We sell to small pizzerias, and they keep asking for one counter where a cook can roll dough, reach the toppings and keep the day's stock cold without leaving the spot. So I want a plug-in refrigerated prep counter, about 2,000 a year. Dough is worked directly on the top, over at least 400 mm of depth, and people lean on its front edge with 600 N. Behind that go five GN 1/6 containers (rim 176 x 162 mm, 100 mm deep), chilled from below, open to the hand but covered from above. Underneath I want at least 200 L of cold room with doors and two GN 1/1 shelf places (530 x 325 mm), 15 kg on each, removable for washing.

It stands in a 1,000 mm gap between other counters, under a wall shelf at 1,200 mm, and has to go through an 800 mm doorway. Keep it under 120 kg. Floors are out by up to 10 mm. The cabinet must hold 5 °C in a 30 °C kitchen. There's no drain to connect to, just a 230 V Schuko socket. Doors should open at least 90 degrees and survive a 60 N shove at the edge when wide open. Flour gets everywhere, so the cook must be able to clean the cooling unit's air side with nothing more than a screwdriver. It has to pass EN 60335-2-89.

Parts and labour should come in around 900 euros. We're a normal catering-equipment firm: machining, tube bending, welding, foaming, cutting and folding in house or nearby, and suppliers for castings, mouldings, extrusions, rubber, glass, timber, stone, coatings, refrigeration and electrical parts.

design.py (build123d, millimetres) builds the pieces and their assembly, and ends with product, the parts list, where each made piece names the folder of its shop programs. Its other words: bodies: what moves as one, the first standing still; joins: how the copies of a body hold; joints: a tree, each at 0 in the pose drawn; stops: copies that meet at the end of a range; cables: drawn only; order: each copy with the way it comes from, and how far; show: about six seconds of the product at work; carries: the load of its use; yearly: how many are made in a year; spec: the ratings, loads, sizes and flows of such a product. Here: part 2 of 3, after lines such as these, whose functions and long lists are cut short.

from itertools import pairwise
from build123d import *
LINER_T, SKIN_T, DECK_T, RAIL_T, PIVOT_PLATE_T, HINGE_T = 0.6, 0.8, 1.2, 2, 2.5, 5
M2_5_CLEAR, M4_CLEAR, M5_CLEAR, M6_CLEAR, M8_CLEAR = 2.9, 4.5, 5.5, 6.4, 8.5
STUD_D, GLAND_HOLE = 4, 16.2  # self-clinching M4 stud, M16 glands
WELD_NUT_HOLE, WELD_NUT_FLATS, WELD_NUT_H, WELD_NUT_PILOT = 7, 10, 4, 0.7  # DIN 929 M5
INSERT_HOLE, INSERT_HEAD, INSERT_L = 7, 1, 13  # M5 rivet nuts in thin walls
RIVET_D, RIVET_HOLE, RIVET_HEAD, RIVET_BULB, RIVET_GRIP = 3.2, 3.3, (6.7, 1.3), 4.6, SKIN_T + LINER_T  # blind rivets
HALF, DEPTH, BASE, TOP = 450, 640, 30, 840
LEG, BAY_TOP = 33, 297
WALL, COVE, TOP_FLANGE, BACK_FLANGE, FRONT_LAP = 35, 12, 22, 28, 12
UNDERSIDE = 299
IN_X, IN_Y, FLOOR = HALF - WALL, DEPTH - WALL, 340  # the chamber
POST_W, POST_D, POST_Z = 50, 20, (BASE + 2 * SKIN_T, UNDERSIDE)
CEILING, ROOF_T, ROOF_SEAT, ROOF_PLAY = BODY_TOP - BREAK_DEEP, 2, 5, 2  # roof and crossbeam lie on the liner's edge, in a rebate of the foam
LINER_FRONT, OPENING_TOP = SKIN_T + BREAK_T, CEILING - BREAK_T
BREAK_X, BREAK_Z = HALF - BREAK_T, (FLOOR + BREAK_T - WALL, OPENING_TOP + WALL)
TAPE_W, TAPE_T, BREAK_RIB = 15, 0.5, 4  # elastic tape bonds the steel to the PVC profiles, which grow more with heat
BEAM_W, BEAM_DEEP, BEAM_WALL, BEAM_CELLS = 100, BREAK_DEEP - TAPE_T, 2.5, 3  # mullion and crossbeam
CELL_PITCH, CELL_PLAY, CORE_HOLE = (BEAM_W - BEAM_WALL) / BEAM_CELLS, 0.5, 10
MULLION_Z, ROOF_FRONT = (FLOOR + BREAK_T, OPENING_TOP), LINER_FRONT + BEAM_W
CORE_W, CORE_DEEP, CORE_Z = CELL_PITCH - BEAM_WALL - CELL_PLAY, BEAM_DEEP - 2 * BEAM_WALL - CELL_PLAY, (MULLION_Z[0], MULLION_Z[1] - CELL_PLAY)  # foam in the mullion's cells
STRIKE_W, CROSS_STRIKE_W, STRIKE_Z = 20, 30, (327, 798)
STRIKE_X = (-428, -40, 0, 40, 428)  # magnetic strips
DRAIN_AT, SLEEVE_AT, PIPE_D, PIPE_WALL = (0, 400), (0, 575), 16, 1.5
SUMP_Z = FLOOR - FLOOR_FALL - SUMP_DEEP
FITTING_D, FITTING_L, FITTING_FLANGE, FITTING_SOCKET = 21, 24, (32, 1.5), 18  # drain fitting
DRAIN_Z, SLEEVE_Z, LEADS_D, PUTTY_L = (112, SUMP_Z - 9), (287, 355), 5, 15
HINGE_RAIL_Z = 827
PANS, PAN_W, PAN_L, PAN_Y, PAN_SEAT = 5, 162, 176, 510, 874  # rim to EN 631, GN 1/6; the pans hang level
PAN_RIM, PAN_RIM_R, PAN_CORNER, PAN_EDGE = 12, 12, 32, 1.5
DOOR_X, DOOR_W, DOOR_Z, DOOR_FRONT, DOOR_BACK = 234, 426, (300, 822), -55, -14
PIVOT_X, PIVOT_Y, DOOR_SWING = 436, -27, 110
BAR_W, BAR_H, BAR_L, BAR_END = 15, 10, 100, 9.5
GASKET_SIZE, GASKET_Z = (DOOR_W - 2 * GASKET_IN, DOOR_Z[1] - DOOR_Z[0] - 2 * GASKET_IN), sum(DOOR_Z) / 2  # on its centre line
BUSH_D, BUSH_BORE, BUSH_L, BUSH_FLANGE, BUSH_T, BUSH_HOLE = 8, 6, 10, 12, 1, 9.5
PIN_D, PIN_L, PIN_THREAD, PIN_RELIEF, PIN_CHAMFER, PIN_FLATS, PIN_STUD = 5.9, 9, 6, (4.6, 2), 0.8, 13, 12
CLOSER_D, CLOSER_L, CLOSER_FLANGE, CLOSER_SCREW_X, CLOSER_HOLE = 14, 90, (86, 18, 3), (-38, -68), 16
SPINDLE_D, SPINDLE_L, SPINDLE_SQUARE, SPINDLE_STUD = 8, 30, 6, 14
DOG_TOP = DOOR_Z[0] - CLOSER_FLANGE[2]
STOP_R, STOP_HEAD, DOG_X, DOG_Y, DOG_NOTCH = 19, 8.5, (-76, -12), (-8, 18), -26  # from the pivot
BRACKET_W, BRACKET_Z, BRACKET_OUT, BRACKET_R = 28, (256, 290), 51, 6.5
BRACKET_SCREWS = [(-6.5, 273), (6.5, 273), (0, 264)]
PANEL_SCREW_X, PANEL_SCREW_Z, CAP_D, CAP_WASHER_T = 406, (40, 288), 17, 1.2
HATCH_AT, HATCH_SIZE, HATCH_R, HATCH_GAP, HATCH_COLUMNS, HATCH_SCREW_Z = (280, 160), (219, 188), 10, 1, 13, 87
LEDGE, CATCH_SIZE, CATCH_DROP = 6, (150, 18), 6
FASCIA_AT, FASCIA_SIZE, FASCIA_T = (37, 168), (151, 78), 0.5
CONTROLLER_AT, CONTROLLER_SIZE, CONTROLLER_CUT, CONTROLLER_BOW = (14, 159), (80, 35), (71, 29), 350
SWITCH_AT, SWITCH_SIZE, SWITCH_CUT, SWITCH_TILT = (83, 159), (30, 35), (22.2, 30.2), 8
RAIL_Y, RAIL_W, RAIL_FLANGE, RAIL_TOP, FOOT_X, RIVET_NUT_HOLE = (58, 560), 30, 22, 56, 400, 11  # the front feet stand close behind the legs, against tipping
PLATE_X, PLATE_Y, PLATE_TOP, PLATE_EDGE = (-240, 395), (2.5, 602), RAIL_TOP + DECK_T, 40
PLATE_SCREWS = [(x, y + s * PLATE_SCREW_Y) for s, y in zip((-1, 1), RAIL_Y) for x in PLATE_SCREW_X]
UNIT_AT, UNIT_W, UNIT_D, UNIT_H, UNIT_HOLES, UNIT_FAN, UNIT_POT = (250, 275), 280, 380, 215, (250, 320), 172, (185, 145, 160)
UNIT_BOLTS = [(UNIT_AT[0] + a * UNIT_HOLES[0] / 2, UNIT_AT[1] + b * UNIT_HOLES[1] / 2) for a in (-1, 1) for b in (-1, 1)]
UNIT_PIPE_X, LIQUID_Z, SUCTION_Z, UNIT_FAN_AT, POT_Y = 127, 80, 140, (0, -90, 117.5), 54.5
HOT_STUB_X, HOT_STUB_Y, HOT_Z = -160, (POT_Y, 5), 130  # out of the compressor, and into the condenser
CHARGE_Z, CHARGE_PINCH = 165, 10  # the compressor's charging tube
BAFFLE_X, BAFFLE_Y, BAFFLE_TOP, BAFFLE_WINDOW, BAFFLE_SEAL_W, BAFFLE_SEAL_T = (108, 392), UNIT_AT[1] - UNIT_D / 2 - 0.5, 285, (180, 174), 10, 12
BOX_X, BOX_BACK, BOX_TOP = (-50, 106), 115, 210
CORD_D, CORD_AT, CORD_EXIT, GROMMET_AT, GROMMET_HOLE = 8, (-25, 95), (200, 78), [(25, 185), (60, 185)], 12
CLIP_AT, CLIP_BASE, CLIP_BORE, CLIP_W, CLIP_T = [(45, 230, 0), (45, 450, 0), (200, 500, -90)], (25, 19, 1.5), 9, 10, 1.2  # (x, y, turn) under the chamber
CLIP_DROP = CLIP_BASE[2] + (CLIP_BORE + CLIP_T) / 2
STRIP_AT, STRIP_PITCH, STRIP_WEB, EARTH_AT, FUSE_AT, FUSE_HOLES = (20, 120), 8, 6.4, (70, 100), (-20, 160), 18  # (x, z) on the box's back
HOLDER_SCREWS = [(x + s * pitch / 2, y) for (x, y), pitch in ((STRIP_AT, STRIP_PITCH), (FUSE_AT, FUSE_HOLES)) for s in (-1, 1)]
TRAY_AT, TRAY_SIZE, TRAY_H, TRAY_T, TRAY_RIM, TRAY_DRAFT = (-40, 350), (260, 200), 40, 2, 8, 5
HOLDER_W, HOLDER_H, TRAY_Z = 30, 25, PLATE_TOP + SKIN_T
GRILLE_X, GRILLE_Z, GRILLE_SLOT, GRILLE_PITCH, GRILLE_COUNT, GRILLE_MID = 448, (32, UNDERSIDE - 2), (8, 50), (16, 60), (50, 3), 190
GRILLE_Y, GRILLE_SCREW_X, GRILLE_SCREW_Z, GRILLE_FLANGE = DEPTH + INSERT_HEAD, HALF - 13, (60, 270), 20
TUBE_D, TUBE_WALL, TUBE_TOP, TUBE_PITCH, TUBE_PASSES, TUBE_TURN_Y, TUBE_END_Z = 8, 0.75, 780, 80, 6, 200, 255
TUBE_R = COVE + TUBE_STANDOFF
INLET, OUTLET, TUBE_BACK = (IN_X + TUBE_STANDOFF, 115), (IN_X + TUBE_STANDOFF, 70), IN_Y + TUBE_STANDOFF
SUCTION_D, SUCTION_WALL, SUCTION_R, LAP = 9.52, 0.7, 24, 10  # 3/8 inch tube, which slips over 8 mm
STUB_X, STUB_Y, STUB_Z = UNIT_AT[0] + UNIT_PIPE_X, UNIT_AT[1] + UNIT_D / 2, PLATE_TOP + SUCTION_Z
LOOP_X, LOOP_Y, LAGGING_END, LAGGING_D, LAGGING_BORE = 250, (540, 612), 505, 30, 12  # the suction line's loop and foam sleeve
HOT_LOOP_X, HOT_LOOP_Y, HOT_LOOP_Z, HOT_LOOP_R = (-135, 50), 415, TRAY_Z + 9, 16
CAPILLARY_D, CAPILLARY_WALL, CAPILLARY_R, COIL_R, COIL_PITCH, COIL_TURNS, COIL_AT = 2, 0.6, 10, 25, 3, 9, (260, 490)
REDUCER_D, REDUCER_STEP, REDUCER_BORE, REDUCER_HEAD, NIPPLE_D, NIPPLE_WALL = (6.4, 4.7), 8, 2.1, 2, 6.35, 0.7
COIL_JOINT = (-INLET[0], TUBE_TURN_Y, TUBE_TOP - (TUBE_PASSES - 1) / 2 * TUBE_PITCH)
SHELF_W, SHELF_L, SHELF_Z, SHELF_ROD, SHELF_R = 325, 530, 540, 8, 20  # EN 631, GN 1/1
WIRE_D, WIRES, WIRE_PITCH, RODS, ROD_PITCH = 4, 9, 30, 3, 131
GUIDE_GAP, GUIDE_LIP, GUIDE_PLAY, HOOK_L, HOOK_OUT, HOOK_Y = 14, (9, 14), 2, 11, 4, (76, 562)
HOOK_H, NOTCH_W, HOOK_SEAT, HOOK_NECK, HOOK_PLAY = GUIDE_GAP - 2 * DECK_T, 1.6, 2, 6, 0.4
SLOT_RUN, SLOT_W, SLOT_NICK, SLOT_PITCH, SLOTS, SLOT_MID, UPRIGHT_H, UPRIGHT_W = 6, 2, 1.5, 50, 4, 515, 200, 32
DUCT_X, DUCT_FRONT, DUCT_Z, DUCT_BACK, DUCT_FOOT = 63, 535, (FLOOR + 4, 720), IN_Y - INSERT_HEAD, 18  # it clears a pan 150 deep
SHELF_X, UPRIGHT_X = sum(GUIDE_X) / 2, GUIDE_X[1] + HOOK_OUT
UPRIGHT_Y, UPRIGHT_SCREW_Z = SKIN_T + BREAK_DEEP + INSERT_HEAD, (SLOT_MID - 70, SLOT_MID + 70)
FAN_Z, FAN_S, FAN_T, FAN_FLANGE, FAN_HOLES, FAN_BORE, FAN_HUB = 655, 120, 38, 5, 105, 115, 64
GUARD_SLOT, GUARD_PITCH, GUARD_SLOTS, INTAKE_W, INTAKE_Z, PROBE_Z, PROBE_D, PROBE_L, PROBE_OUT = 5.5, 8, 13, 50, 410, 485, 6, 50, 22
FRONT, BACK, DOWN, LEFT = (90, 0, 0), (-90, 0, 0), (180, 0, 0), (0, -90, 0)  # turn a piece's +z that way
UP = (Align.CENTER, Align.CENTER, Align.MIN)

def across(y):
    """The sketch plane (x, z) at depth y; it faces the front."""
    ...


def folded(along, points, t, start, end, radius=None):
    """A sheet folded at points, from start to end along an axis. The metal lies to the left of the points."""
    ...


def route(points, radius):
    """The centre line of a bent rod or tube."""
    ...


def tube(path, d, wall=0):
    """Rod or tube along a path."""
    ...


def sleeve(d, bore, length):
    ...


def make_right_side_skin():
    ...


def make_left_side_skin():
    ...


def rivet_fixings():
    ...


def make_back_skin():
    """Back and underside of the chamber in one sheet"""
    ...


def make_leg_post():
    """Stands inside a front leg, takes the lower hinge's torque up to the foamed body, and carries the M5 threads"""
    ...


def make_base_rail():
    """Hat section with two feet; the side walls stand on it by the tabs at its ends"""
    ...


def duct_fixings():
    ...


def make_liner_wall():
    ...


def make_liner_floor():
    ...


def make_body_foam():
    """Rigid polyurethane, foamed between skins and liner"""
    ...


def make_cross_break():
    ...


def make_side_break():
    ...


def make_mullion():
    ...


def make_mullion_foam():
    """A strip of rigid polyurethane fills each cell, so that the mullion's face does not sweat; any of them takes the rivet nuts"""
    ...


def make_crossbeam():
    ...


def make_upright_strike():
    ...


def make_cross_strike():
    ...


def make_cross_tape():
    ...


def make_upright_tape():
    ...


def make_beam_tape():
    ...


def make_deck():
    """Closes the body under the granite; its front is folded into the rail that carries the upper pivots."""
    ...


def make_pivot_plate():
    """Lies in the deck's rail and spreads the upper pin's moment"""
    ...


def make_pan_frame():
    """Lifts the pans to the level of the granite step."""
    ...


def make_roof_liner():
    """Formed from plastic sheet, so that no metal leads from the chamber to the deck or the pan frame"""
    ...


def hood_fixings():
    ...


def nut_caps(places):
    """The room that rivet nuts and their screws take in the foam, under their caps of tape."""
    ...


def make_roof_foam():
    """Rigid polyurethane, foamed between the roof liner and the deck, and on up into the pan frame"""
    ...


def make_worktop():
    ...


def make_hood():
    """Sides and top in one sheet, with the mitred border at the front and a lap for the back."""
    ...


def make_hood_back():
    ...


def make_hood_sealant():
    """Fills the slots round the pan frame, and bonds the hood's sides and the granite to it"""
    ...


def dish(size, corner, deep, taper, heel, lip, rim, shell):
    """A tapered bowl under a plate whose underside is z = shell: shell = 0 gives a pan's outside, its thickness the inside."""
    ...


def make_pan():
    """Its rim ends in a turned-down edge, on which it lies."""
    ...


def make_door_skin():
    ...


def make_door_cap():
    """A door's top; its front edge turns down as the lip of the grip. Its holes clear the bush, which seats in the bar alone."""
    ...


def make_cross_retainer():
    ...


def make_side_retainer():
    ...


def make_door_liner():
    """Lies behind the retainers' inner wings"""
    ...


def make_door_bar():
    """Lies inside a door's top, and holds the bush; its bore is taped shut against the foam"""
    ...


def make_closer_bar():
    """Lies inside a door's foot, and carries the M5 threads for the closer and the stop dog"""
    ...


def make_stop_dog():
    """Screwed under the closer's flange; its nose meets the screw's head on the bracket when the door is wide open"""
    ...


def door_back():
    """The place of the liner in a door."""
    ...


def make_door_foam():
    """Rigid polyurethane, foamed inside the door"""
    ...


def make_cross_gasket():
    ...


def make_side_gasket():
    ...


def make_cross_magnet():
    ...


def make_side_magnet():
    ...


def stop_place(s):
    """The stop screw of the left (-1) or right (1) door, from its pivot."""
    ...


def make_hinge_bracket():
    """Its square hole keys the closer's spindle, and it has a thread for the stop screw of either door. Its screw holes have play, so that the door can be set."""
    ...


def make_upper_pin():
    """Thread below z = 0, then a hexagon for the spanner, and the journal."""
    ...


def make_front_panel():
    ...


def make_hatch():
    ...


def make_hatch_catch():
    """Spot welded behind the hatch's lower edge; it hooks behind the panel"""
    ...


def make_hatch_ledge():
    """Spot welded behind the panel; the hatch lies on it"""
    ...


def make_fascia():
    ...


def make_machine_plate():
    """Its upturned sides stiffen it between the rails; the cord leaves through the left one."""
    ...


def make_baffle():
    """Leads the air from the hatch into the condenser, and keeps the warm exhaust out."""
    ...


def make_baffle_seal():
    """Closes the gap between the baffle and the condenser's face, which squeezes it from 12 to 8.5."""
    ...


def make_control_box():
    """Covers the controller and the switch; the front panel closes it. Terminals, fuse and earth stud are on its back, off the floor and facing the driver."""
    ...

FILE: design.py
def make_rear_grille():
    """Its long edges are folded in for stiffness."""
    t, (low, high), back, x = LINER_T, GRILLE_Z, GRILLE_Y + LINER_T, HALF - LEG - 5
    with BuildPart() as grille:
        add(folded("x", [(back - GRILLE_FLANGE, low), (back, low), (back, high), (back - GRILLE_FLANGE, high)], t, -x, x))
        with BuildSketch(across(back)):
            with Locations((0, (low + high) / 2)):
                Rectangle(2 * GRILLE_X, high - low - 4 * t)
        extrude(amount=t)
        with BuildSketch(across(back)):
            with Locations((0, GRILLE_MID)):
                with GridLocations(*GRILLE_PITCH, *GRILLE_COUNT):
                    SlotOverall(GRILLE_SLOT[1], GRILLE_SLOT[0], rotation=90)
            with Locations([(s * GRILLE_SCREW_X, z) for s in (-1, 1) for z in GRILLE_SCREW_Z]):
                SlotOverall(M5_CLEAR + 3, M5_CLEAR)
        extrude(amount=t, mode=Mode.SUBTRACT)
    return grille.part


def tray_form(shell, rim=TRAY_RIM):
    return dish(TRAY_SIZE, 25, TRAY_H, TRAY_DRAFT, 10, 3, rim, shell)


def make_water_tray():
    with BuildPart() as tray:
        with BuildSketch(Plane.XY.offset(TRAY_T)):
            Rectangle(*(size + 2 * TRAY_RIM for size in TRAY_SIZE))
        extrude(amount=-2 * TRAY_H)
        add(tray_form(0), mode=Mode.INTERSECT)
        add(tray_form(TRAY_T), mode=Mode.SUBTRACT)
    return tray.part


def make_tray_holder():
    """A cross whose four tabs keep the tray under the drain."""
    t, (x, y) = SKIN_T, (size / 2 + SKIN_T for size in TRAY_SIZE)
    with BuildPart() as holder:
        for along, half in (("y", x), ("x", y)):
            add(folded(along, [(-half, HOLDER_H), (-half, 0), (half, 0), (half, HOLDER_H)], t, -HOLDER_W / 2, HOLDER_W / 2))
    return holder.part


def make_drain_pipe():
    return sleeve(PIPE_D, PIPE_D - 2 * PIPE_WALL, DRAIN_Z[1] - DRAIN_Z[0])


def make_cable_sleeve():
    return sleeve(PIPE_D, PIPE_D - 2 * PIPE_WALL, SLEEVE_Z[1] - SLEEVE_Z[0])


def make_cable_putty():
    """Kneaded into the sleeve round the leads, it keeps the cold air in."""
    return sleeve(PIPE_D - 2 * PIPE_WALL - 0.1, LEADS_D, PUTTY_L)


# ---- Cooling circuit

def evaporator_corners():
    """To and fro round three walls from the bottom up, then down the right wall. It leaves from its top, so no liquid runs to the compressor at rest."""
    x, low = INLET[0], TUBE_TOP - (TUBE_PASSES - 1) * TUBE_PITCH
    points = [(*INLET, TUBE_END_Z), (*INLET, low)]
    for k in range(TUBE_PASSES):
        s, z = (-1) ** k, low + k * TUBE_PITCH
        points += [(s * x, TUBE_BACK, z), (-s * x, TUBE_BACK, z), (-s * x, TUBE_TURN_Y, z), (-s * x, TUBE_TURN_Y, z + TUBE_PITCH)]
    return [*points[:-2], (*OUTLET, TUBE_TOP), (*OUTLET, TUBE_END_Z)]


def upper_coil_path():
    return route([COIL_JOINT, *evaporator_corners()[2 * TUBE_PASSES + 1:]], TUBE_R)


def lower_coil_path():
    return route([*evaporator_corners()[:2 * TUBE_PASSES + 1], COIL_JOINT], TUBE_R)


def make_upper_evaporator():
    return tube(upper_coil_path(), TUBE_D, TUBE_WALL)


def make_lower_evaporator():
    return tube(lower_coil_path(), TUBE_D, TUBE_WALL)


def make_nipple():
    """Brazed into both halves of the evaporator and leak tested before foaming; the bender takes 6 m of tube, not a coil"""
    return sleeve(NIPPLE_D, NIPPLE_D - 2 * NIPPLE_WALL, 2 * LAP)


def foamed_in():
    """The room that the evaporator, the duct's rivet nuts and the earth rivets take under their aluminium tape."""
    path = route(evaporator_corners(), TUBE_R)
    with BuildPart() as room:
        with BuildSketch(Plane(path @ 0)):
            Rectangle(TUBE_D + 1, TUBE_D + 1)
        sweep(path=path)
        add(nut_caps(duct_fixings() + rivet_fixings()))
    return room.part


def suction_loop(z):
    """Back along the bay's right side, and round behind the unit; the loop takes up the compressor's shaking."""
    return [(OUTLET[0], LOOP_Y[1], z), (LOOP_X, LOOP_Y[1], z), (LOOP_X, LOOP_Y[0], z), (STUB_X, LOOP_Y[0], z)]


def suction_path():
    return route([(*OUTLET, TUBE_END_Z + LAP), (*OUTLET, STUB_Z), *suction_loop(STUB_Z), (STUB_X, STUB_Y - LAP, STUB_Z)], SUCTION_R)


def make_suction_line():
    return tube(suction_path(), SUCTION_D, SUCTION_WALL)


def capillary_path():
    """From the evaporator, along the top of the suction line for 0.85 m to exchange heat, through a coil, to the drier's outlet."""
    high, low = STUB_Z + (SUCTION_D + CAPILLARY_D) / 2, PLATE_TOP + LIQUID_Z
    drier, (x, y), rise, drop = UNIT_AT[0] - UNIT_PIPE_X, COIL_AT, COIL_TURNS * COIL_PITCH, COIL_AT[0] + 2 * COIL_R
    with BuildLine() as path:
        FilletPolyline((*INLET, TUBE_END_Z + 2 * LAP), (*INLET, high), *suction_loop(high), (STUB_X, y, high), (drop, y, high), (drop, y, low), (x, y, low),
                       radius=[CAPILLARY_R, *4 * [SUCTION_R], *3 * [CAPILLARY_R]])
        add(Plane((x, y, low + COIL_R), x_dir=(0, 0, -1), z_dir=(0, 1, 0)) * Edge.make_helix(COIL_PITCH, rise, COIL_R))
        FilletPolyline((x, y + rise, low), (drier, y + rise, low), (drier, STUB_Y - LAP, low), radius=CAPILLARY_R)
    return path.wire()


def make_capillary():
    return tube(capillary_path(), CAPILLARY_D, CAPILLARY_WALL)


def make_suction_lagging():
    """Covers the evaporator's outlet, the suction line and the capillary, which comes in through a slit."""
    z = STUB_Z + CAPILLARY_D / 2
    with BuildPart() as lagging:
        add(tube(route([(*OUTLET, UNDERSIDE), (*OUTLET, z), *suction_loop(z), (STUB_X, LAGGING_END, z)], SUCTION_R), LAGGING_D, (LAGGING_D - LAGGING_BORE) / 2))
        with Locations((*INLET, z)):
            Box(2 * CAPILLARY_D, 2 * CAPILLARY_R, LAGGING_D, align=UP, mode=Mode.SUBTRACT)
    return lagging.part


def make_inlet_lagging():
    """It is pushed over the tube by its slit, after brazing."""
    with BuildPart() as lagging:
        add(sleeve(LAGGING_D, LAGGING_BORE, UNDERSIDE - STUB_Z - (CAPILLARY_D + LAGGING_D) / 2))
        Box(LAGGING_D, 0.5, UNDERSIDE, align=(Align.MIN, Align.CENTER, Align.MIN), mode=Mode.SUBTRACT)
    return lagging.part


def hot_loop_path():
    """From the compressor down into the tray, round its floor, and back to the condenser: the hot gas dries the melt water away."""
    (left, right), stub, high, low = HOT_LOOP_X, UNIT_AT[0] + HOT_STUB_X + LAP, PLATE_TOP + HOT_Z, HOT_LOOP_Z
    out, back = (UNIT_AT[1] + y for y in HOT_STUB_Y)
    return route([(stub, out, high), (right, out, high), (right, out, low), (right, HOT_LOOP_Y, low), (left, HOT_LOOP_Y, low),
                  (left, back, low), (right, back, low), (right, back, high), (stub, back, high)], HOT_LOOP_R)


def make_hot_gas_loop():
    return tube(hot_loop_path(), TUBE_D, TUBE_WALL)


def make_reducer():
    """Takes an end of the capillary. Its large step is brazed into the evaporator, or its small one into the unit's liquid tube."""
    with BuildPart() as reducer:
        Cylinder(REDUCER_D[0] / 2, REDUCER_STEP, align=UP)
        Cylinder(REDUCER_D[1] / 2, 2 * REDUCER_STEP, align=UP)
        with Locations((0, 0, -REDUCER_HEAD)):
            Cylinder(TUBE_D / 2, REDUCER_HEAD, align=UP)
        Hole(REDUCER_BORE / 2)
    return reducer.part

# ---- Inside the chamber

def hook_slots(y):
    """A row of keyhole slots for the guides, as a sketch in (y, z). A hook's head enters at either end; its neck slides to the middle, and drops into the nick."""
    foot = (Align.CENTER, Align.MIN)
    with BuildSketch() as slots:
        with Locations((y, SLOT_MID + DECK_T + SLOT_NICK)):
            with GridLocations(0, SLOT_PITCH, 1, SLOTS):
                with Locations((-SLOT_RUN, -HOOK_PLAY), (SLOT_RUN, -HOOK_PLAY)):
                    Rectangle(SLOT_W, HOOK_H + 3 * HOOK_PLAY, align=foot)
                with Locations((0, HOOK_SEAT)):
                    Rectangle(2 * SLOT_RUN, HOOK_NECK + HOOK_PLAY, align=foot)
                    Rectangle(SLOT_W, 2 * SLOT_NICK)
    return slots.sketch


def make_side_upright():
    """Hat section; it stands on x = 0 and faces +x."""
    t, high, w = DECK_T, IN_X - UPRIGHT_X, UPRIGHT_W / 2
    with BuildPart() as upright:
        add(folded("z", [(t, -w - 12), (t, -w), (high, -w), (high, w), (t, w), (t, w + 12)], t, SLOT_MID - UPRIGHT_H / 2, SLOT_MID + UPRIGHT_H / 2))
        with BuildSketch(Plane.YZ):
            add(hook_slots(0))
        extrude(amount=high, mode=Mode.SUBTRACT)
    return upright.part

def make_centre_upright():
    back, tip = UPRIGHT_Y, HOOK_Y[0] + UPRIGHT_W / 2
    with BuildPart() as upright:
        add(folded("z", [(-DUCT_X, tip), (-DUCT_X, back), (DUCT_X, back), (DUCT_X, tip)], DECK_T, SLOT_MID - UPRIGHT_H / 2, SLOT_MID + UPRIGHT_H / 2))
        with BuildSketch(Plane.YZ):
            add(hook_slots(HOOK_Y[0]))
        extrude(amount=DUCT_X, both=True, mode=Mode.SUBTRACT)
        with Locations([Location((0, back, z), BACK) for z in UPRIGHT_SCREW_Z]):
            Hole(M5_CLEAR / 2)
    return upright.part


def make_fan_duct():
    """Air enters through the slots at its foot, rises along the cold wall, and leaves through the fan guard under the pans."""
    t, x, (low, high), back = DECK_T, DUCT_X, DUCT_Z, DUCT_BACK - DECK_T
    with BuildPart() as duct:
        add(folded("z", [(-x - DUCT_FOOT, back), (-x, back), (-x, DUCT_FRONT), (x, DUCT_FRONT), (x, back), (x + DUCT_FOOT, back)], t, low, high - 2 * t))
        add(folded("x", [(back, high), (DUCT_FRONT, high), (DUCT_FRONT, low)], t, 2 * t - x, x - 2 * t))
        with BuildSketch(Plane.YZ):
            add(hook_slots(HOOK_Y[1]))
        extrude(amount=x, both=True, mode=Mode.SUBTRACT)
        with BuildSketch(across(DUCT_FRONT)):
            with Locations((0, FAN_Z)):
                with GridLocations(0, GUARD_PITCH, 1, GUARD_SLOTS):  # finger guard
                    Rectangle(FAN_S, GUARD_SLOT)
                Circle(FAN_BORE / 2 - 2, mode=Mode.INTERSECT)
                with GridLocations(36, 0, 2, 1):
                    Rectangle(3, FAN_S, mode=Mode.SUBTRACT)
                with GridLocations(FAN_HOLES, FAN_HOLES, 2, 2):
                    Circle(M4_CLEAR / 2)
            with Locations((0, PROBE_Z)):
                Circle(GLAND_HOLE / 2)
            with Locations((0, INTAKE_Z)):
                with GridLocations(INTAKE_W + 6, GUARD_PITCH, 2, GUARD_SLOTS):
                    SlotOverall(INTAKE_W, GUARD_SLOT)
        extrude(amount=-t, mode=Mode.SUBTRACT)
        with Locations(duct_fixings()):
            Hole(M5_CLEAR / 2)
    return duct.part


def make_shelf_guide():
    """C section, open to +x; the shelf lies at z = 0. Its hooks are notched below and above, so that a drawn shelf can't lever them out."""
    t, half = DECK_T, (HOOK_Y[1] - HOOK_Y[0] + DECK_T) / 2
    with BuildPart() as guide:
        add(folded("y", [(GUIDE_LIP[0], GUIDE_GAP + t), (0, GUIDE_GAP + t), (0, -t), (GUIDE_LIP[1], -t)], t, 6 - half, half - 6))
        add(folded("z", [(-HOOK_L, -half), (t, -half), (t, half), (-HOOK_L, half)], t, t, t + HOOK_H))
        with BuildSketch(Plane.XZ):
            with Locations((-HOOK_OUT - t / 2, t + HOOK_SEAT + HOOK_NECK / 2)):
                Rectangle(NOTCH_W, 2 * HOOK_H)
                Rectangle(NOTCH_W, HOOK_NECK, mode=Mode.SUBTRACT)
        extrude(amount=half, both=True, mode=Mode.SUBTRACT)
    return guide.part


def shelf_path():
    x, y = (SHELF_W - SHELF_ROD) / 2, (SHELF_L - SHELF_ROD) / 2
    return route([(x, 0.1), (x, y), (-x, y), (-x, -y), (x, -y), (x, -0.1)], SHELF_R)


def make_shelf_frame():
    return tube(shelf_path(), SHELF_ROD)


def make_shelf_rod():
    return sleeve(SHELF_ROD, 0, SHELF_W - 2 * SHELF_ROD)


def make_shelf_wire():
    return sleeve(WIRE_D, 0, SHELF_L - WIRE_D)


# ---- Bought units

def make_unit_frame():
    """Condensing unit: tray, finned condenser, shroud and fan motor. Air enters at -y."""
    low, front, mid = (Align.CENTER, Align.MIN, Align.MIN), -UNIT_D / 2, UNIT_FAN_AT[2]
    with BuildPart() as frame:
        add(folded("y", [(-UNIT_W / 2, 0), (32 - UNIT_W / 2, 0), (32 - UNIT_W / 2, 18), (UNIT_W / 2 - 32, 18), (UNIT_W / 2 - 32, 0), (UNIT_W / 2, 0)], 2, front, -front))
        with GridLocations(*UNIT_HOLES, 2, 2):
            Hole(M8_CLEAR / 2)
        with Locations((0, front + 8, 20)):
            Box(UNIT_W - 80, 80, UNIT_H - 20, align=low)
        with Locations((0, front + 8, mid)):
            with GridLocations(6, 1, 31, 1):
                Box(5, 160, UNIT_H - 30, mode=Mode.SUBTRACT)
        with Locations([Location((s * (UNIT_W / 2 - 40), front + y, z), FRONT) for s in (-1, 1) for y in (24, 52) for z in (55, 105, 155)]):
            Torus(12.5, 4.7)
        with Locations(Location((0, front + 88, mid), BACK)):
            add(sleeve(UNIT_FAN + 11, UNIT_FAN + 8, 27))
            Cylinder(3, 30, align=UP)
        with Locations(Location((0, front + 115, mid), BACK)):  # finger guard
            for d in range(96, UNIT_FAN, 22):
                add(sleeve(d, d - 4, 2))
        with Locations([Location((0, front + 116, mid), (0, angle, 0)) for angle in (45, -45)]):
            Box(UNIT_FAN + 10, 3, 14)
        with Locations(Location((0, front + 137, mid), FRONT)):
            Cylinder(38, 45)
    return frame.part


def impeller(d, hub, high, lean, bore):
    with BuildPart() as fan:
        with PolarLocations(0, 5):
            with Locations(Location((d / 4, 0, 0), (lean, 0, 0))):
                Box(d / 2, 1.5 * high, 1.5)
        Cylinder(d / 2, high, mode=Mode.INTERSECT)
        Cylinder(hub / 2, high)
        Hole(bore / 2)
    return fan.part


def make_unit_fan():
    return Location(UNIT_FAN_AT, FRONT) * impeller(UNIT_FAN, 48, 22, 32, 6.2)


def make_unit_compressor():
    a, b, h = UNIT_POT
    with BuildPart() as compressor:
        with BuildSketch(Plane((0, POT_Y, 36))):
            Ellipse(a / 2, b / 2)
        extrude(amount=h)
        fillet(compressor.edges().group_by(Axis.Z)[0] + compressor.edges().group_by(Axis.Z)[-1], 26)
        with Locations((0, POT_Y, 35)):  # foot plate on four rubber feet
            Box(a - 10, b - 10, 4)
        with Locations((0, POT_Y, 29)):
            with GridLocations(a - 32, b - 32, 2, 2):
                Cylinder(10, 18)
        with Locations((0, POT_Y + b / 2 + 6, 135)):  # terminal box, with start relay and overload protector
            Box(62, 40, 56)
    return compressor.part


def make_unit_pipes():
    x, coil, fins, pot, end = UNIT_PIPE_X, 38 - UNIT_D / 2, UNIT_W / 2 - 40, UNIT_POT[0] / 2, UNIT_D / 2
    runs = [([(HOT_STUB_X, HOT_STUB_Y[1], HOT_Z), (-x, HOT_STUB_Y[1], HOT_Z), (-x, coil, HOT_Z), (-fins, coil, HOT_Z)], 6.4, 4.8),  # hot gas, back from the tray
            ([(-fins, coil, LIQUID_Z), (-x, coil, LIQUID_Z), (-x, end, LIQUID_Z)], 6.4, 4.8),  # liquid
            ([(-pot, POT_Y, CHARGE_Z), (-x, POT_Y, CHARGE_Z), (-x, end, CHARGE_Z)], 6.4, 4.8),  # charging tube, reached from the rear
            ([(pot, POT_Y, SUCTION_Z), (x, POT_Y, SUCTION_Z), (x, end, SUCTION_Z)], TUBE_D, TUBE_D - 2 * TUBE_WALL)]  # suction
    with BuildPart() as pipes:
        for points, d, bore in runs:
            add(tube(route(points, 12), d, (d - bore) / 2))
        with Locations(Location((-pot, HOT_STUB_Y[0], HOT_Z), LEFT)):  # hot gas, to the tray
            add(sleeve(6.4, 4.8, -HOT_STUB_X - pot))
        with Locations(Location((-x, POT_Y - 65, LIQUID_Z), BACK)):  # filter drier
            add(sleeve(20, 6, 90))
        with Locations(Location((-x, end, CHARGE_Z), BACK)):  # pinched and brazed shut after charging
            Cone(6.4 / 2, 1, CHARGE_PINCH, align=UP)
    return pipes.part


def make_fan_frame():
    """Mains fan; it blows toward -z."""
    with BuildPart() as frame:
        with BuildSketch(Plane.XY, Plane.XY.offset(FAN_T - FAN_FLANGE)):
            RectangleRounded(FAN_S, FAN_S, 6)
        extrude(amount=FAN_FLANGE)
        Cylinder(FAN_S / 2 - 0.2, FAN_T, align=UP)
        Hole(FAN_BORE / 2)
        Cylinder(FAN_HUB / 2, 5, align=UP)
        Cylinder(2, FAN_T - 1, align=UP)
        with PolarLocations(45, 3, start_angle=90):
            Box(28, 5, 5, align=UP)
        with GridLocations(FAN_HOLES, FAN_HOLES, 2, 2):
            Hole(4.3 / 2)
    return frame.part


def make_fan_rotor():
    return impeller(FAN_BORE - 3, FAN_HUB, 31, 40, 4.1)


def make_fan_leads():
    with BuildPart() as leads:
        with Locations([Location((x, FAN_S / 2, 2.5), BACK) for x in (-2, 2)]):
            Cylinder(0.85, 12, align=UP)
    return leads.part


def panel_body(rim, cut, proud, deep):
    """A rim in front of the panel (z = 0), and a body that snaps in behind it."""
    panel, end = FASCIA_T + SKIN_T, cut[0] / 2
    with BuildPart() as body:
        with BuildSketch():
            RectangleRounded(*rim, 2)
        extrude(amount=proud)
        chamfer(body.faces().sort_by(Axis.Z)[-1].edges(), 1)
        with Locations((0, 0, -deep)):
            Box(cut[0] - 0.3, cut[1] - 0.3, deep, align=UP)
        with BuildSketch(Plane.XZ):
            Polygon((end - 0.2, -panel), (end - 0.2, -11), (end + 0.5, -panel), align=None)
            mirror(about=Plane.YZ)
        extrude(amount=5, both=True)
    return body.part


def make_controller_case():
    with BuildPart() as case:
        add(panel_body(CONTROLLER_SIZE, CONTROLLER_CUT, 6, 56))
        for s in (-1, 1):  # its long edges are bowed
            with Locations((0, s * (CONTROLLER_BOW - CONTROLLER_SIZE[1] / 2 + 0.1))):
                Cylinder(CONTROLLER_BOW, 120, mode=Mode.INTERSECT)
        with Locations((0, 0, 6)):
            Box(50, 26, 1.2, mode=Mode.SUBTRACT)  # window
            with GridLocations(63, 13, 2, 2):  # keys
                Box(8, 11, 1.6)
    return case.part


def make_controller_display():
    with BuildPart() as digits:
        with BuildSketch(Plane.XY.offset(5.4)):
            with Locations((4, 0), (15, 0)):
                with GridLocations(0, 7, 1, 3):
                    Rectangle(5, 1.6)
                with Locations((3.5, 3.5), (-3.5, -3.5)):
                    Rectangle(1.6, 6)
            with Locations((-16, 6), (22, 7)):  # lamps: cooling, degrees
                Circle(1.2)
        extrude(amount=0.2)
    return digits.part


def make_controller_terminals():
    with BuildPart() as terminals:
        with Locations((0, 0, -61)):
            with GridLocations(STRIP_PITCH, 0, 7, 1):
                Box(5, 6, 5, align=UP)
    return terminals.part


def make_switch_housing():
    """Its x runs upward in the panel."""
    with BuildPart() as housing:
        add(panel_body(SWITCH_SIZE[::-1], SWITCH_CUT[::-1], 3, 17))
        with Locations((0, 0, -6)):
            Box(27, 19, 12, align=UP, mode=Mode.SUBTRACT)
        with Locations(Location((0, 0, 1), FRONT)):
            Cylinder(0.65, 21, mode=Mode.SUBTRACT)
        with Locations((5, 0, -26)):
            with GridLocations(10, 11, 2, 2):  # push-on tabs
                Box(0.8, 6.3, 9, align=UP)
    return housing.part


def make_switch_rocker():
    with BuildPart() as rocker:
        with BuildSketch(Plane.XZ):
            Circle(13)
            Polygon((0, 3), (-13, 4.8), (-13, -2), (13, -2), (13, 4.8), align=None, mode=Mode.INTERSECT)
        extrude(amount=9.3, both=True)
        Cylinder(0.6, 20.8, rotation=FRONT)
    return rocker.part


def make_probe():
    return sleeve(PROBE_D, 0, PROBE_L)


def make_strip_housing():
    with BuildPart() as housing:
        Box(21, 5, STRIP_WEB, align=UP)
        with GridLocations(STRIP_PITCH, 0, 3, 1):
            Box(7, 16.5, STRIP_WEB, align=UP)
            with GridLocations(0, 8.4, 1, 2):
                Cylinder(3, 13, align=UP)
            with Locations((0, 0, 3.4)):
                Cylinder(2.2, 17, rotation=FRONT, mode=Mode.SUBTRACT)
        with GridLocations(STRIP_PITCH, 0, 2, 1):
            Hole(2.7 / 2)
    return housing.part


def make_strip_tubes():
    with BuildPart() as tubes:
        with Locations([Location((k * STRIP_PITCH, 6.25, 3.4), FRONT) for k in (-1, 0, 1)]):
            add(sleeve(4.4, 2.8, 12.5))
    return tubes.part


def make_fuse_holder():
    """Its carrier pulls up with the fuse."""
    with BuildPart() as holder:
        Box(11, 28, 15, align=UP)
        Box(FUSE_HOLES + 7, 8, STRIP_WEB, align=UP)
        with Locations((0, 0, 15)):
            Box(3, 16, 5, align=UP)
        with Locations((0, 0, 6)):  # push-on tabs
            Box(4.8, 42, 0.8)
        with GridLocations(FUSE_HOLES, 0, 2, 1):
            Hole(M2_5_CLEAR / 2)
    return holder.part


def make_earth_ring():
    """Its barrel is bent up clear of the metal."""
    with BuildPart() as ring:
        add(sleeve(8.5, 4.3, 0.8))
        with Locations((5.5, 0, 0)):
            Box(5, 3.4, 0.8, align=UP)
        with Locations(Location((7.8, 0, 2.5), (0, 90, 0))):
            add(sleeve(4.9, 2.4, 10.5))
    return ring.part


def turned(*half):
    """A round piece from its half section (r, z)."""
    with BuildPart() as piece:
        with BuildSketch(Plane.XZ):
            Polygon(*half, align=None)
        revolve(axis=Axis.Z)
    return piece.part


def make_grommet():
    """A rim in front, a cone behind."""
    r = GROMMET_HOLE / 2
    return turned((4, 2), (r + 2, 2), (r + 2, 0), (r, 0), (r, -DECK_T), (r + 0.7, -DECK_T), (r - 0.5, -5), (4, -5))


def make_cable_clip():
    """It hangs under z = 0, and is drawn latched round the leads, which run along y."""
    with BuildPart() as clip:
        Box(*CLIP_BASE, align=UP, rotation=DOWN)
        with Locations(Location((0, CLIP_W / 2, -CLIP_DROP), FRONT)):
            add(sleeve(CLIP_BORE + 2 * CLIP_T, CLIP_BORE, CLIP_W))
    return clip.part


def gland(grips):
    """Drawn tight on what it grips; the thread points to -z."""
    with BuildPart() as body:
        add(turned((5.1, -8), (8, -8), (8, 0), (7.6, 0), (7.6, 5.5), (10.6, 5.5), (10.6, 19), (7.6, 25), (grips / 2, 25), (grips / 2, 12), (5.1, 12)))
        add(hexagon(19, 3.5, 12))
    return body.part


def make_cord_gland():
    return gland(CORD_D)


def make_probe_gland():
    return gland(PROBE_D)


def make_plug():
    with BuildPart() as plug:
        add(turned((0, 0), (18.4, 0), (18.4, 17.5), (19.75, 17.5), (19.75, 21.5), (10, 38), (7, 38), (5.2, 62), (0, 62)))
        with Locations((-9.5, 0, -19), (9.5, 0, -19)):  # CEE 7/7 pins
            Cylinder(2.4, 19, align=UP)
        with Locations((0, -18.4), (0, 18.4)):  # earth contacts
            Box(4, 1, 17.5, align=UP)
        with Locations((0, 10)):
            Cylinder(2.5, 17.5, align=UP, mode=Mode.SUBTRACT)
    return plug.part


def make_bush():
    return turned((BUSH_BORE / 2, BUSH_T), (BUSH_FLANGE / 2, BUSH_T), (BUSH_FLANGE / 2, 0), (BUSH_D / 2, 0), (BUSH_D / 2, BUSH_T - BUSH_L), (BUSH_BORE / 2, BUSH_T - BUSH_L))


def hole_plug(d, head):
    r = d / 2
    with BuildPart() as plug:
        add(turned((0, 1.5), (head / 2, 1.2), (head / 2, 0), (r, 0), (r, -SKIN_T), (r + 0.4, -SKIN_T), (r - 0.4, -9), (r - 1, -9), (r - 1, 0), (0, 0)))
        with PolarLocations(0, 2, angular_range=180):  # four fingers
            Box(2 * d, 1.5, 10, align=(Align.CENTER, Align.CENTER, Align.MAX), mode=Mode.SUBTRACT)
    return plug.part


def make_door_closer():
    """The cartridge that stands in the door's foot; its flange lies under z = 0 and points to -x."""
    length, w, t = CLOSER_FLANGE
    with BuildPart() as closer:
        with BuildSketch():
            with Locations(((w - length) / 2, 0)):
                SlotOverall(length, w)
            with Locations([(x, 0) for x in CLOSER_SCREW_X]):
                Circle(M5_CLEAR / 2, mode=Mode.SUBTRACT)
        extrude(amount=-t)
        Cylinder(CLOSER_D / 2, CLOSER_L, align=UP)
        with Locations((0, 0, -t)):
            Cylinder((SPINDLE_D + 0.1) / 2, SPINDLE_L + 1, align=UP, mode=Mode.SUBTRACT)
    return closer.part


def make_closer_spindle():
    """Thread and square below z = 0, then the collar that carries the door, and the journal."""
    collar = DOG_TOP - BRACKET_Z[1]
    with BuildPart() as spindle:
        Cylinder(CLOSER_D / 2, collar, align=UP)
        Cylinder(SPINDLE_D / 2, collar + SPINDLE_L, align=UP)
        Box(SPINDLE_SQUARE, SPINDLE_SQUARE, HINGE_T - 0.5, align=UP, rotation=DOWN)
        Cylinder(PIN_THREAD / 2, SPINDLE_STUD, align=UP, rotation=DOWN)
    return spindle.part


def make_stop_screw():
    with BuildPart() as screw:
        Cylinder(STOP_HEAD / 2, 5, align=UP)
        Cylinder(5 / 2, 6, align=UP, rotation=DOWN)
        with Locations((0, 0, 2.5)):
            add(hexagon(4, 2.5), mode=Mode.SUBTRACT)
    return screw.part


def make_drain_fitting():
    """Its flange lies in the sump; the pipe is cemented into its socket."""
    r, bore, socket, (flange, t) = FITTING_D / 2, PIPE_D / 2 - PIPE_WALL, PIPE_D / 2 + 0.05, FITTING_FLANGE
    return turned((bore, 0), (r, t), (flange / 2, t), (flange / 2, 0), (r, 0), (r, -FITTING_L), (socket, -FITTING_L), (socket, FITTING_SOCKET - FITTING_L), (bore, FITTING_SOCKET - FITTING_L))


def make_screw_cap():
    return turned((0, 6.2), (6.5, 5.7), (CAP_D / 2, 3.5), (CAP_D / 2, 0), (7.4, 0), (6.7, 0.7), (7.3, 0.7), (7.3, 3.2), (5.5, 5), (0, 5))


def make_cap_washer():
    return turned((2.75, 0), (6.5, 0), (6.5, 0.7), (7.2, 0.7), (7.2, CAP_WASHER_T), (2.75, CAP_WASHER_T))


def make_rivet_nut():
    return turned((4.5, 1.5), (8, 1.5), (8, 0), (5.45, 0), (5.45, -16.5), (4, -16.5), (4, -8.5), (4.5, -8.5))


def make_insert():
    return turned((2.8, 0), (5, 0), (5, -INSERT_HEAD), (3.45, -INSERT_HEAD), (3.45, -INSERT_L), (2.5, -INSERT_L), (2.5, -7.5), (2.8, -7.5))


def make_earth_rivet():
    """As set; its blind end lies under z = 0."""
    r, (head, crown) = RIVET_D / 2, RIVET_HEAD
    return turned((0, RIVET_GRIP + crown), (r, RIVET_GRIP + crown), (head / 2, RIVET_GRIP + crown / 3), (head / 2, RIVET_GRIP), (r, RIVET_GRIP), (r, 0), (RIVET_BULB / 2, 0), (r, -RIVET_D), (0, -RIVET_D))


def make_foot():
    with BuildPart() as foot:
        add(turned((0, 0), (15, 0), (15, 4), (13, 5), (8, 7), (4, 7), (4, 53), (0, 53)))
        with Locations((0, 0, 7)):
            add(hexagon(14, 6))
    return foot.part


def make_earth_stud():
    return turned((0, 0), (STUD_D / 2, 0), (STUD_D / 2, 11.5), (1.5, 12), (0, 12))


def hexagon(flats, high, bore=0):
    with BuildPart() as piece:
        with BuildSketch():
            RegularPolygon(flats / 2, 6, major_radius=False)
            if bore:
                Circle(bore / 2, mode=Mode.SUBTRACT)
        extrude(amount=high)
    return piece.part


def lock_nut(d, flats, metal, high):
    with BuildPart() as nut:
        add(hexagon(flats, metal, d))
        add(sleeve(0.94 * flats, d, high))
    return nut.part


def make_weld_nut():
    """It sits on z = 0; its pilot centres it in the sheet's hole."""
    with BuildPart() as nut:
        add(hexagon(WELD_NUT_FLATS, WELD_NUT_H - WELD_NUT_PILOT))
        Cylinder(WELD_NUT_HOLE / 2 - 0.05, WELD_NUT_PILOT, align=UP, rotation=DOWN)
        Hole(5 / 2)
    return nut.part


def make_unit_bolt():
    with BuildPart() as bolt:
        add(hexagon(13, 5.3))
        Cylinder(4, 16, align=UP, rotation=DOWN)
    return bolt.part


def pan_screw(d, length, head, high):
    """Pan head with a cross recess."""
    with BuildPart() as screw:
        add(turned((0, high), (0.3 * head, high), (head / 2, 0.45 * high), (head / 2, 0), (d / 2, 0), (d / 2, -length), (0, -length)))
        with Locations((0, 0, high)):
            Box(head / 2, d / 5, high, mode=Mode.SUBTRACT)
            Box(d / 5, head / 2, high, mode=Mode.SUBTRACT)
    return screw.part


# ---- Where the copies stand

SIDES = (-1, 1)
DOORS = [Pos(s * DOOR_X, 0) for s in SIDES]
SHELVES = [Pos(s * SHELF_X, IN_Y - SHELF_L / 2, SHELF_Z + SHELF_ROD / 2) for s in SIDES]

UNIT = Pos(*UNIT_AT, PLATE_TOP)
FAN = Location((0, DUCT_FRONT + DECK_T, FAN_Z), BACK)
HATCH = Location((HATCH_AT[0], 0, HATCH_AT[1]), FRONT)
CONTROLLER = Location((CONTROLLER_AT[0], -FASCIA_T, CONTROLLER_AT[1]), FRONT)
SWITCH = Location((SWITCH_AT[0], -FASCIA_T, SWITCH_AT[1]), (90, 0, 90))
STRIP, FUSE, EARTH = (Location((x, BOX_BACK - DECK_T, z), FRONT) for x, z in (STRIP_AT, FUSE_AT, EARTH_AT))
RINGS = [EARTH * Location((0, 0, z), turn) for z, turn in ((0, 200), (4, 90))]  # the supply's earth has a nut of its own

FEET = [Pos(s * FOOT_X, y) for y in RAIL_Y for s in SIDES]
FAN_SCREWS = [FAN * at for at in GridLocations(FAN_HOLES, FAN_HOLES, 2, 2)]
FAN_RING = FAN_SCREWS[1] * Location((0, 0, FAN_T), 90)
GLANDS = [Location((CORD_AT[0], BOX_BACK, CORD_AT[1]), BACK), Location((PLATE_X[0], *CORD_EXIT), LEFT), Location((0, DUCT_FRONT + DECK_T, PROBE_Z), BACK)]
CAPS = [Location((s * PANEL_SCREW_X, 0, PANEL_SCREW_Z[0]), FRONT) for s in SIDES]
CLIPS = [Location((x, y, UNDERSIDE), turn) for x, y, turn in CLIP_AT]
PLUG_AT = (-150, DEPTH + 45, 19.75)


def frame_of(y, z, half, turns):
    """Places for two opposite members of a mitred frame that faces the front."""
    return [Location((0, y, z), BACK) * Rot(0, 0, turn) * Pos(0, half) for turn in turns]


def at_pivots(z):
    """Places on the doors' axes; the left one is turned over."""
    return [Location((s * PIVOT_X, PIVOT_Y, z), (0, 90 - 90 * s, 0)) for s in SIDES]


def spare_bores(z, turn):
    """Places under or on top of each door, at its inner edge."""
    return [Location((s * (2 * DOOR_X - PIVOT_X), PIVOT_Y, z), turn) for s in SIDES]


if __name__ == "__main__":
    cross_seals = [door * at for door in DOORS for at in frame_of(DOOR_BACK, GASKET_Z, GASKET_SIZE[1] / 2, (0, 180))]
    side_seals = [door * at for door in DOORS for at in frame_of(DOOR_BACK, GASKET_Z, GASKET_SIZE[0] / 2, (90, 270))]
    grille_fixings = [Location((s * GRILLE_SCREW_X, GRILLE_Y, z), BACK) for s in SIDES for z in GRILLE_SCREW_Z]
    upright_fixings = [Location((0, UPRIGHT_Y, z), BACK) for z in UPRIGHT_SCREW_Z]
    m5_short_screw, m5_screw, m5_long_screw = (pan_screw(5, length, 9.5, 3.7) for length in (8, 10, 16))
    m4_nut, m6_nut, m8_nut = lock_nut(4, 7, 3.2, 5), lock_nut(6, 10, 5.2, 7), lock_nut(8, 13, 6.8, 9.2)

    def copies(piece, places):
        return [place * piece for place in places]

    assembly = Compound(children=[
        Pos() * make_left_side_skin(),  # Left side skin-1
        Pos() * make_right_side_skin(),  # Right side skin-1
        Pos() * make_back_skin(),  # Back skin-1
        *copies(make_earth_rivet(), rivet_fixings()),  # Earth rivet
        *copies(make_leg_post(), [Location((0, SKIN_T + POST_D / 2, 0), (90, turn, 0)) for turn in (180, 0)]),  # Leg post
        *copies(make_base_rail(), [Location((0, y, 0), turn) for y, turn in zip(RAIL_Y, (180, 0))]),  # Base rail
        *copies(make_rivet_nut(), [at * Location((0, 0, BASE + SKIN_T), DOWN) for at in FEET]),  # Rivet nut
        *copies(make_foot(), FEET),  # Foot
        *copies(hexagon(13, 6.8, 8), [at * Location((0, 0, BASE + SKIN_T - 1.5), DOWN) for at in FEET]),  # Foot lock nut
        Pos() * make_liner_wall(),  # Liner wall-1
        Pos() * make_liner_floor(),  # Liner floor-1
        Pos() * make_body_foam(),  # Body foam-1
        *copies(make_cross_break(), frame_of(SKIN_T, sum(BREAK_Z) / 2, (BREAK_Z[1] - BREAK_Z[0]) / 2 - WALL, (0, 180))),  # Cross thermal break
        *copies(make_side_break(), frame_of(SKIN_T, sum(BREAK_Z) / 2, BREAK_X - WALL, (90, 270))),  # Side thermal break
        Pos(0, SKIN_T + TAPE_T + BEAM_DEEP / 2) * make_mullion(),  # Mullion-1
        *copies(make_mullion_foam(), [Pos(0, SKIN_T + TAPE_T + BEAM_WALL + CORE_DEEP / 2) * at for at in GridLocations(CELL_PITCH, 0, BEAM_CELLS, 1)]),  # Mullion foam
        Pos(0, LINER_FRONT + BEAM_W / 2, CEILING + BEAM_DEEP / 2) * make_crossbeam(),  # Crossbeam-1
        *copies(make_upright_strike(), [Location((x, SKIN_T / 2, sum(STRIKE_Z) / 2), FRONT) for x in STRIKE_X]),  # Upright strike
        *copies(make_cross_strike(), [Location((0, SKIN_T / 2, z + s * CROSS_STRIKE_W / 2), FRONT) for s, z in zip(SIDES, STRIKE_Z)]),  # Cross strike
        *copies(make_upright_tape(), [Location((x, SKIN_T, sum(STRIKE_Z) / 2), (-90, 0, 90)) for x in STRIKE_X]),  # Upright tape
        *copies(make_cross_tape(), [Location((0, SKIN_T, z + s * TAPE_W / 2), BACK) for s, z in zip(SIDES, STRIKE_Z)]),  # Cross tape
        *copies(make_beam_tape(), [Pos(0, y, CEILING + BEAM_DEEP) for y in (LINER_FRONT + TAPE_W / 2, ROOF_FRONT - TAPE_W / 2)]),  # Beam tape
        Pos(*DRAIN_AT, SUMP_Z) * make_drain_fitting(),  # Drain fitting-1
        Pos(*DRAIN_AT, DRAIN_Z[0]) * make_drain_pipe(),  # Drain pipe-1
        Pos(*SLEEVE_AT, SLEEVE_Z[0]) * make_cable_sleeve(),  # Cable sleeve-1
        Pos(*SLEEVE_AT, SLEEVE_Z[1] - PUTTY_L) * make_cable_putty(),  # Cable putty-1
        Pos() * make_deck(),  # Deck-1
        *copies(make_pivot_plate(), [Location((s * PIVOT_X, PIVOT_Y, HINGE_RAIL_Z + DECK_T), 90 - 90 * s) for s in SIDES]),  # Pivot plate
        Pos() * make_pan_frame(),  # Pan frame-1
        Pos() * make_roof_liner(),  # Roof liner-1
        Pos() * make_roof_foam(),  # Roof foam-1
        Pos(0, 0, TOP) * make_worktop(),  # Worktop-1
        Pos() * make_hood(),  # Hood-1
        Pos() * make_hood_back(),  # Hood back-1
        Pos() * make_hood_sealant(),  # Hood sealant-1
        *copies(make_insert(), hood_fixings() + grille_fixings + upright_fixings + duct_fixings()),  # Threaded insert
        *copies(m5_long_screw, [at * Pos(0, 0, LINER_T) for at in hood_fixings()]),  # Hood screw
        *copies(make_pan(), [Pos(0, PAN_Y, PAN_SEAT + PAN_EDGE) * at for at in GridLocations(PAN_W, 0, PANS, 1)]),  # Pan
        *copies(make_door_skin(), DOORS),  # Door skin
        *copies(make_door_cap(), DOORS),  # Door cap
        *copies(make_door_liner(), [door * door_back() for door in DOORS]),  # Door liner
        *copies(make_cross_retainer(), cross_seals),  # Cross retainer
        *copies(make_side_retainer(), side_seals),  # Side retainer
        *copies(make_door_foam(), DOORS),  # Door foam
        *copies(make_door_bar(), at_pivots(DOOR_Z[1] - SKIN_T - BAR_H / 2)),  # Door bar
        *copies(make_closer_bar(), at_pivots(DOOR_Z[0] + SKIN_T + BAR_H / 2)),  # Closer bar
        *copies(make_bush(), [Pos(s * PIVOT_X, PIVOT_Y, DOOR_Z[1]) for s in SIDES]),  # Pivot bush
        *copies(hole_plug(BUSH_HOLE, 13), spare_bores(DOOR_Z[1], 0)),  # Blanking plug
        *copies(hole_plug(CLOSER_HOLE, 20), spare_bores(DOOR_Z[0], DOWN)),  # Pour plug
        *copies(make_door_closer(), [Location((s * PIVOT_X, PIVOT_Y, DOOR_Z[0]), 90 - 90 * s) for s in SIDES]),  # Door closer
        *copies(make_stop_dog(), at_pivots(DOG_TOP - HINGE_T / 2)),  # Stop dog
        *copies(m5_long_screw, [Location((s * (PIVOT_X + x), PIVOT_Y, DOG_TOP - HINGE_T), DOWN) for s in SIDES for x in CLOSER_SCREW_X]),  # Closer screw
        *copies(make_cross_gasket(), cross_seals),  # Cross gasket
        *copies(make_side_gasket(), side_seals),  # Side gasket
        *copies(make_cross_magnet(), cross_seals),  # Cross magnet
        *copies(make_side_magnet(), side_seals),  # Side magnet
        *copies(make_hinge_bracket(), [Pos(s * PIVOT_X, 0) for s in SIDES]),  # Hinge bracket
        *copies(m5_long_screw, [Location((s * PIVOT_X + x, -HINGE_T, z), FRONT) for s in SIDES for x, z in BRACKET_SCREWS]),  # Hinge screw
        *copies(make_stop_screw(), [Pos(s * PIVOT_X, 0, BRACKET_Z[1]) * Pos(stop_place(s)) for s in SIDES]),  # Stop screw
        *copies(make_closer_spindle(), [Pos(s * PIVOT_X, PIVOT_Y, BRACKET_Z[1]) for s in SIDES]),  # Closer spindle
        *copies(make_upper_pin(), [Location((s * PIVOT_X, PIVOT_Y, HINGE_RAIL_Z), DOWN) for s in SIDES]),  # Upper pin
        *copies(m6_nut, [Location((s * PIVOT_X, PIVOT_Y, BRACKET_Z[1] - HINGE_T), DOWN) for s in SIDES]),  # Lower pin nut
        *copies(m6_nut, [Pos(s * PIVOT_X, PIVOT_Y, HINGE_RAIL_Z + DECK_T + PIVOT_PLATE_T) for s in SIDES]),  # Upper pin nut
        Pos() * make_front_panel(),  # Front panel-1
        *copies(m5_screw, [Location((s * PANEL_SCREW_X, y, z), FRONT) for y, z in zip((-CAP_WASHER_T, 0), PANEL_SCREW_Z) for s in SIDES]),  # Panel screw
        *copies(make_cap_washer(), CAPS),  # Cap washer
        *copies(make_screw_cap(), CAPS),  # Screw cap
        HATCH * make_hatch(),  # Hatch-1
        HATCH * Pos(0, (CATCH_SIZE[1] - HATCH_SIZE[1]) / 2 - CATCH_DROP, -SKIN_T) * make_hatch_catch(),  # Hatch catch-1
        HATCH * Pos(0, 0, -SKIN_T) * make_hatch_ledge(),  # Hatch ledge-1
        *copies(make_weld_nut(), [*[Location((*at, RAIL_TOP - RAIL_T), DOWN) for at in PLATE_SCREWS], HATCH * Location((0, HATCH_SCREW_Z, -SKIN_T - DECK_T), DOWN)]),  # Weld nut
        HATCH * Pos(0, HATCH_SCREW_Z) * m5_short_screw,  # Hatch screw-1
        Rot(FRONT) * make_fascia(),  # Fascia-1
        CONTROLLER * make_controller_case(),  # Controller-1
        CONTROLLER * make_controller_display(),  # Controller display-1
        CONTROLLER * make_controller_terminals(),  # Controller terminals-1
        SWITCH * make_switch_housing(),  # Switch housing-1
        SWITCH * Location((0, 0, 1), (0, SWITCH_TILT, 0)) * make_switch_rocker(),  # Switch rocker-1
        Pos() * make_machine_plate(),  # Machine plate-1
        *copies(m5_short_screw, [Pos(*at, PLATE_TOP) for at in PLATE_SCREWS]),  # Plate screw
        UNIT * make_unit_frame(),  # Condenser-1
        UNIT * make_unit_fan(),  # Condenser fan-1
        UNIT * make_unit_compressor(),  # Compressor-1
        UNIT * make_unit_pipes(),  # Unit pipes-1
        *copies(make_unit_bolt(), [Location((*at, RAIL_TOP), DOWN) for at in UNIT_BOLTS]),  # Unit bolt
        *copies(m8_nut, [Pos(*at, PLATE_TOP + 2) for at in UNIT_BOLTS]),  # Unit nut
        Pos() * make_baffle(),  # Baffle-1
        Location((UNIT_AT[0], BAFFLE_Y, PLATE_TOP + UNIT_FAN_AT[2]), BACK) * make_baffle_seal(),  # Baffle seal-1
        Pos(*TRAY_AT, PLATE_TOP) * make_tray_holder(),  # Tray holder-1
        Pos(*TRAY_AT, TRAY_Z + TRAY_H) * make_water_tray(),  # Water tray-1
        Pos() * make_hot_gas_loop(),  # Hot gas loop-1
        Pos() * make_control_box(),  # Control box-1
        STRIP * make_strip_housing(),  # Terminal strip-1
        STRIP * make_strip_tubes(),  # Terminal tubes-1
        FUSE * make_fuse_holder(),  # Fuse holder-1
        *copies(pan_screw(2.5, 12, 5, 2.1), [Location((x, BOX_BACK - DECK_T - STRIP_WEB, z), FRONT) for x, z in HOLDER_SCREWS]),  # Holder screw
        *copies(hexagon(5, 2, 2.5), [Location((x, BOX_BACK, z), BACK) for x, z in HOLDER_SCREWS]),  # Holder nut
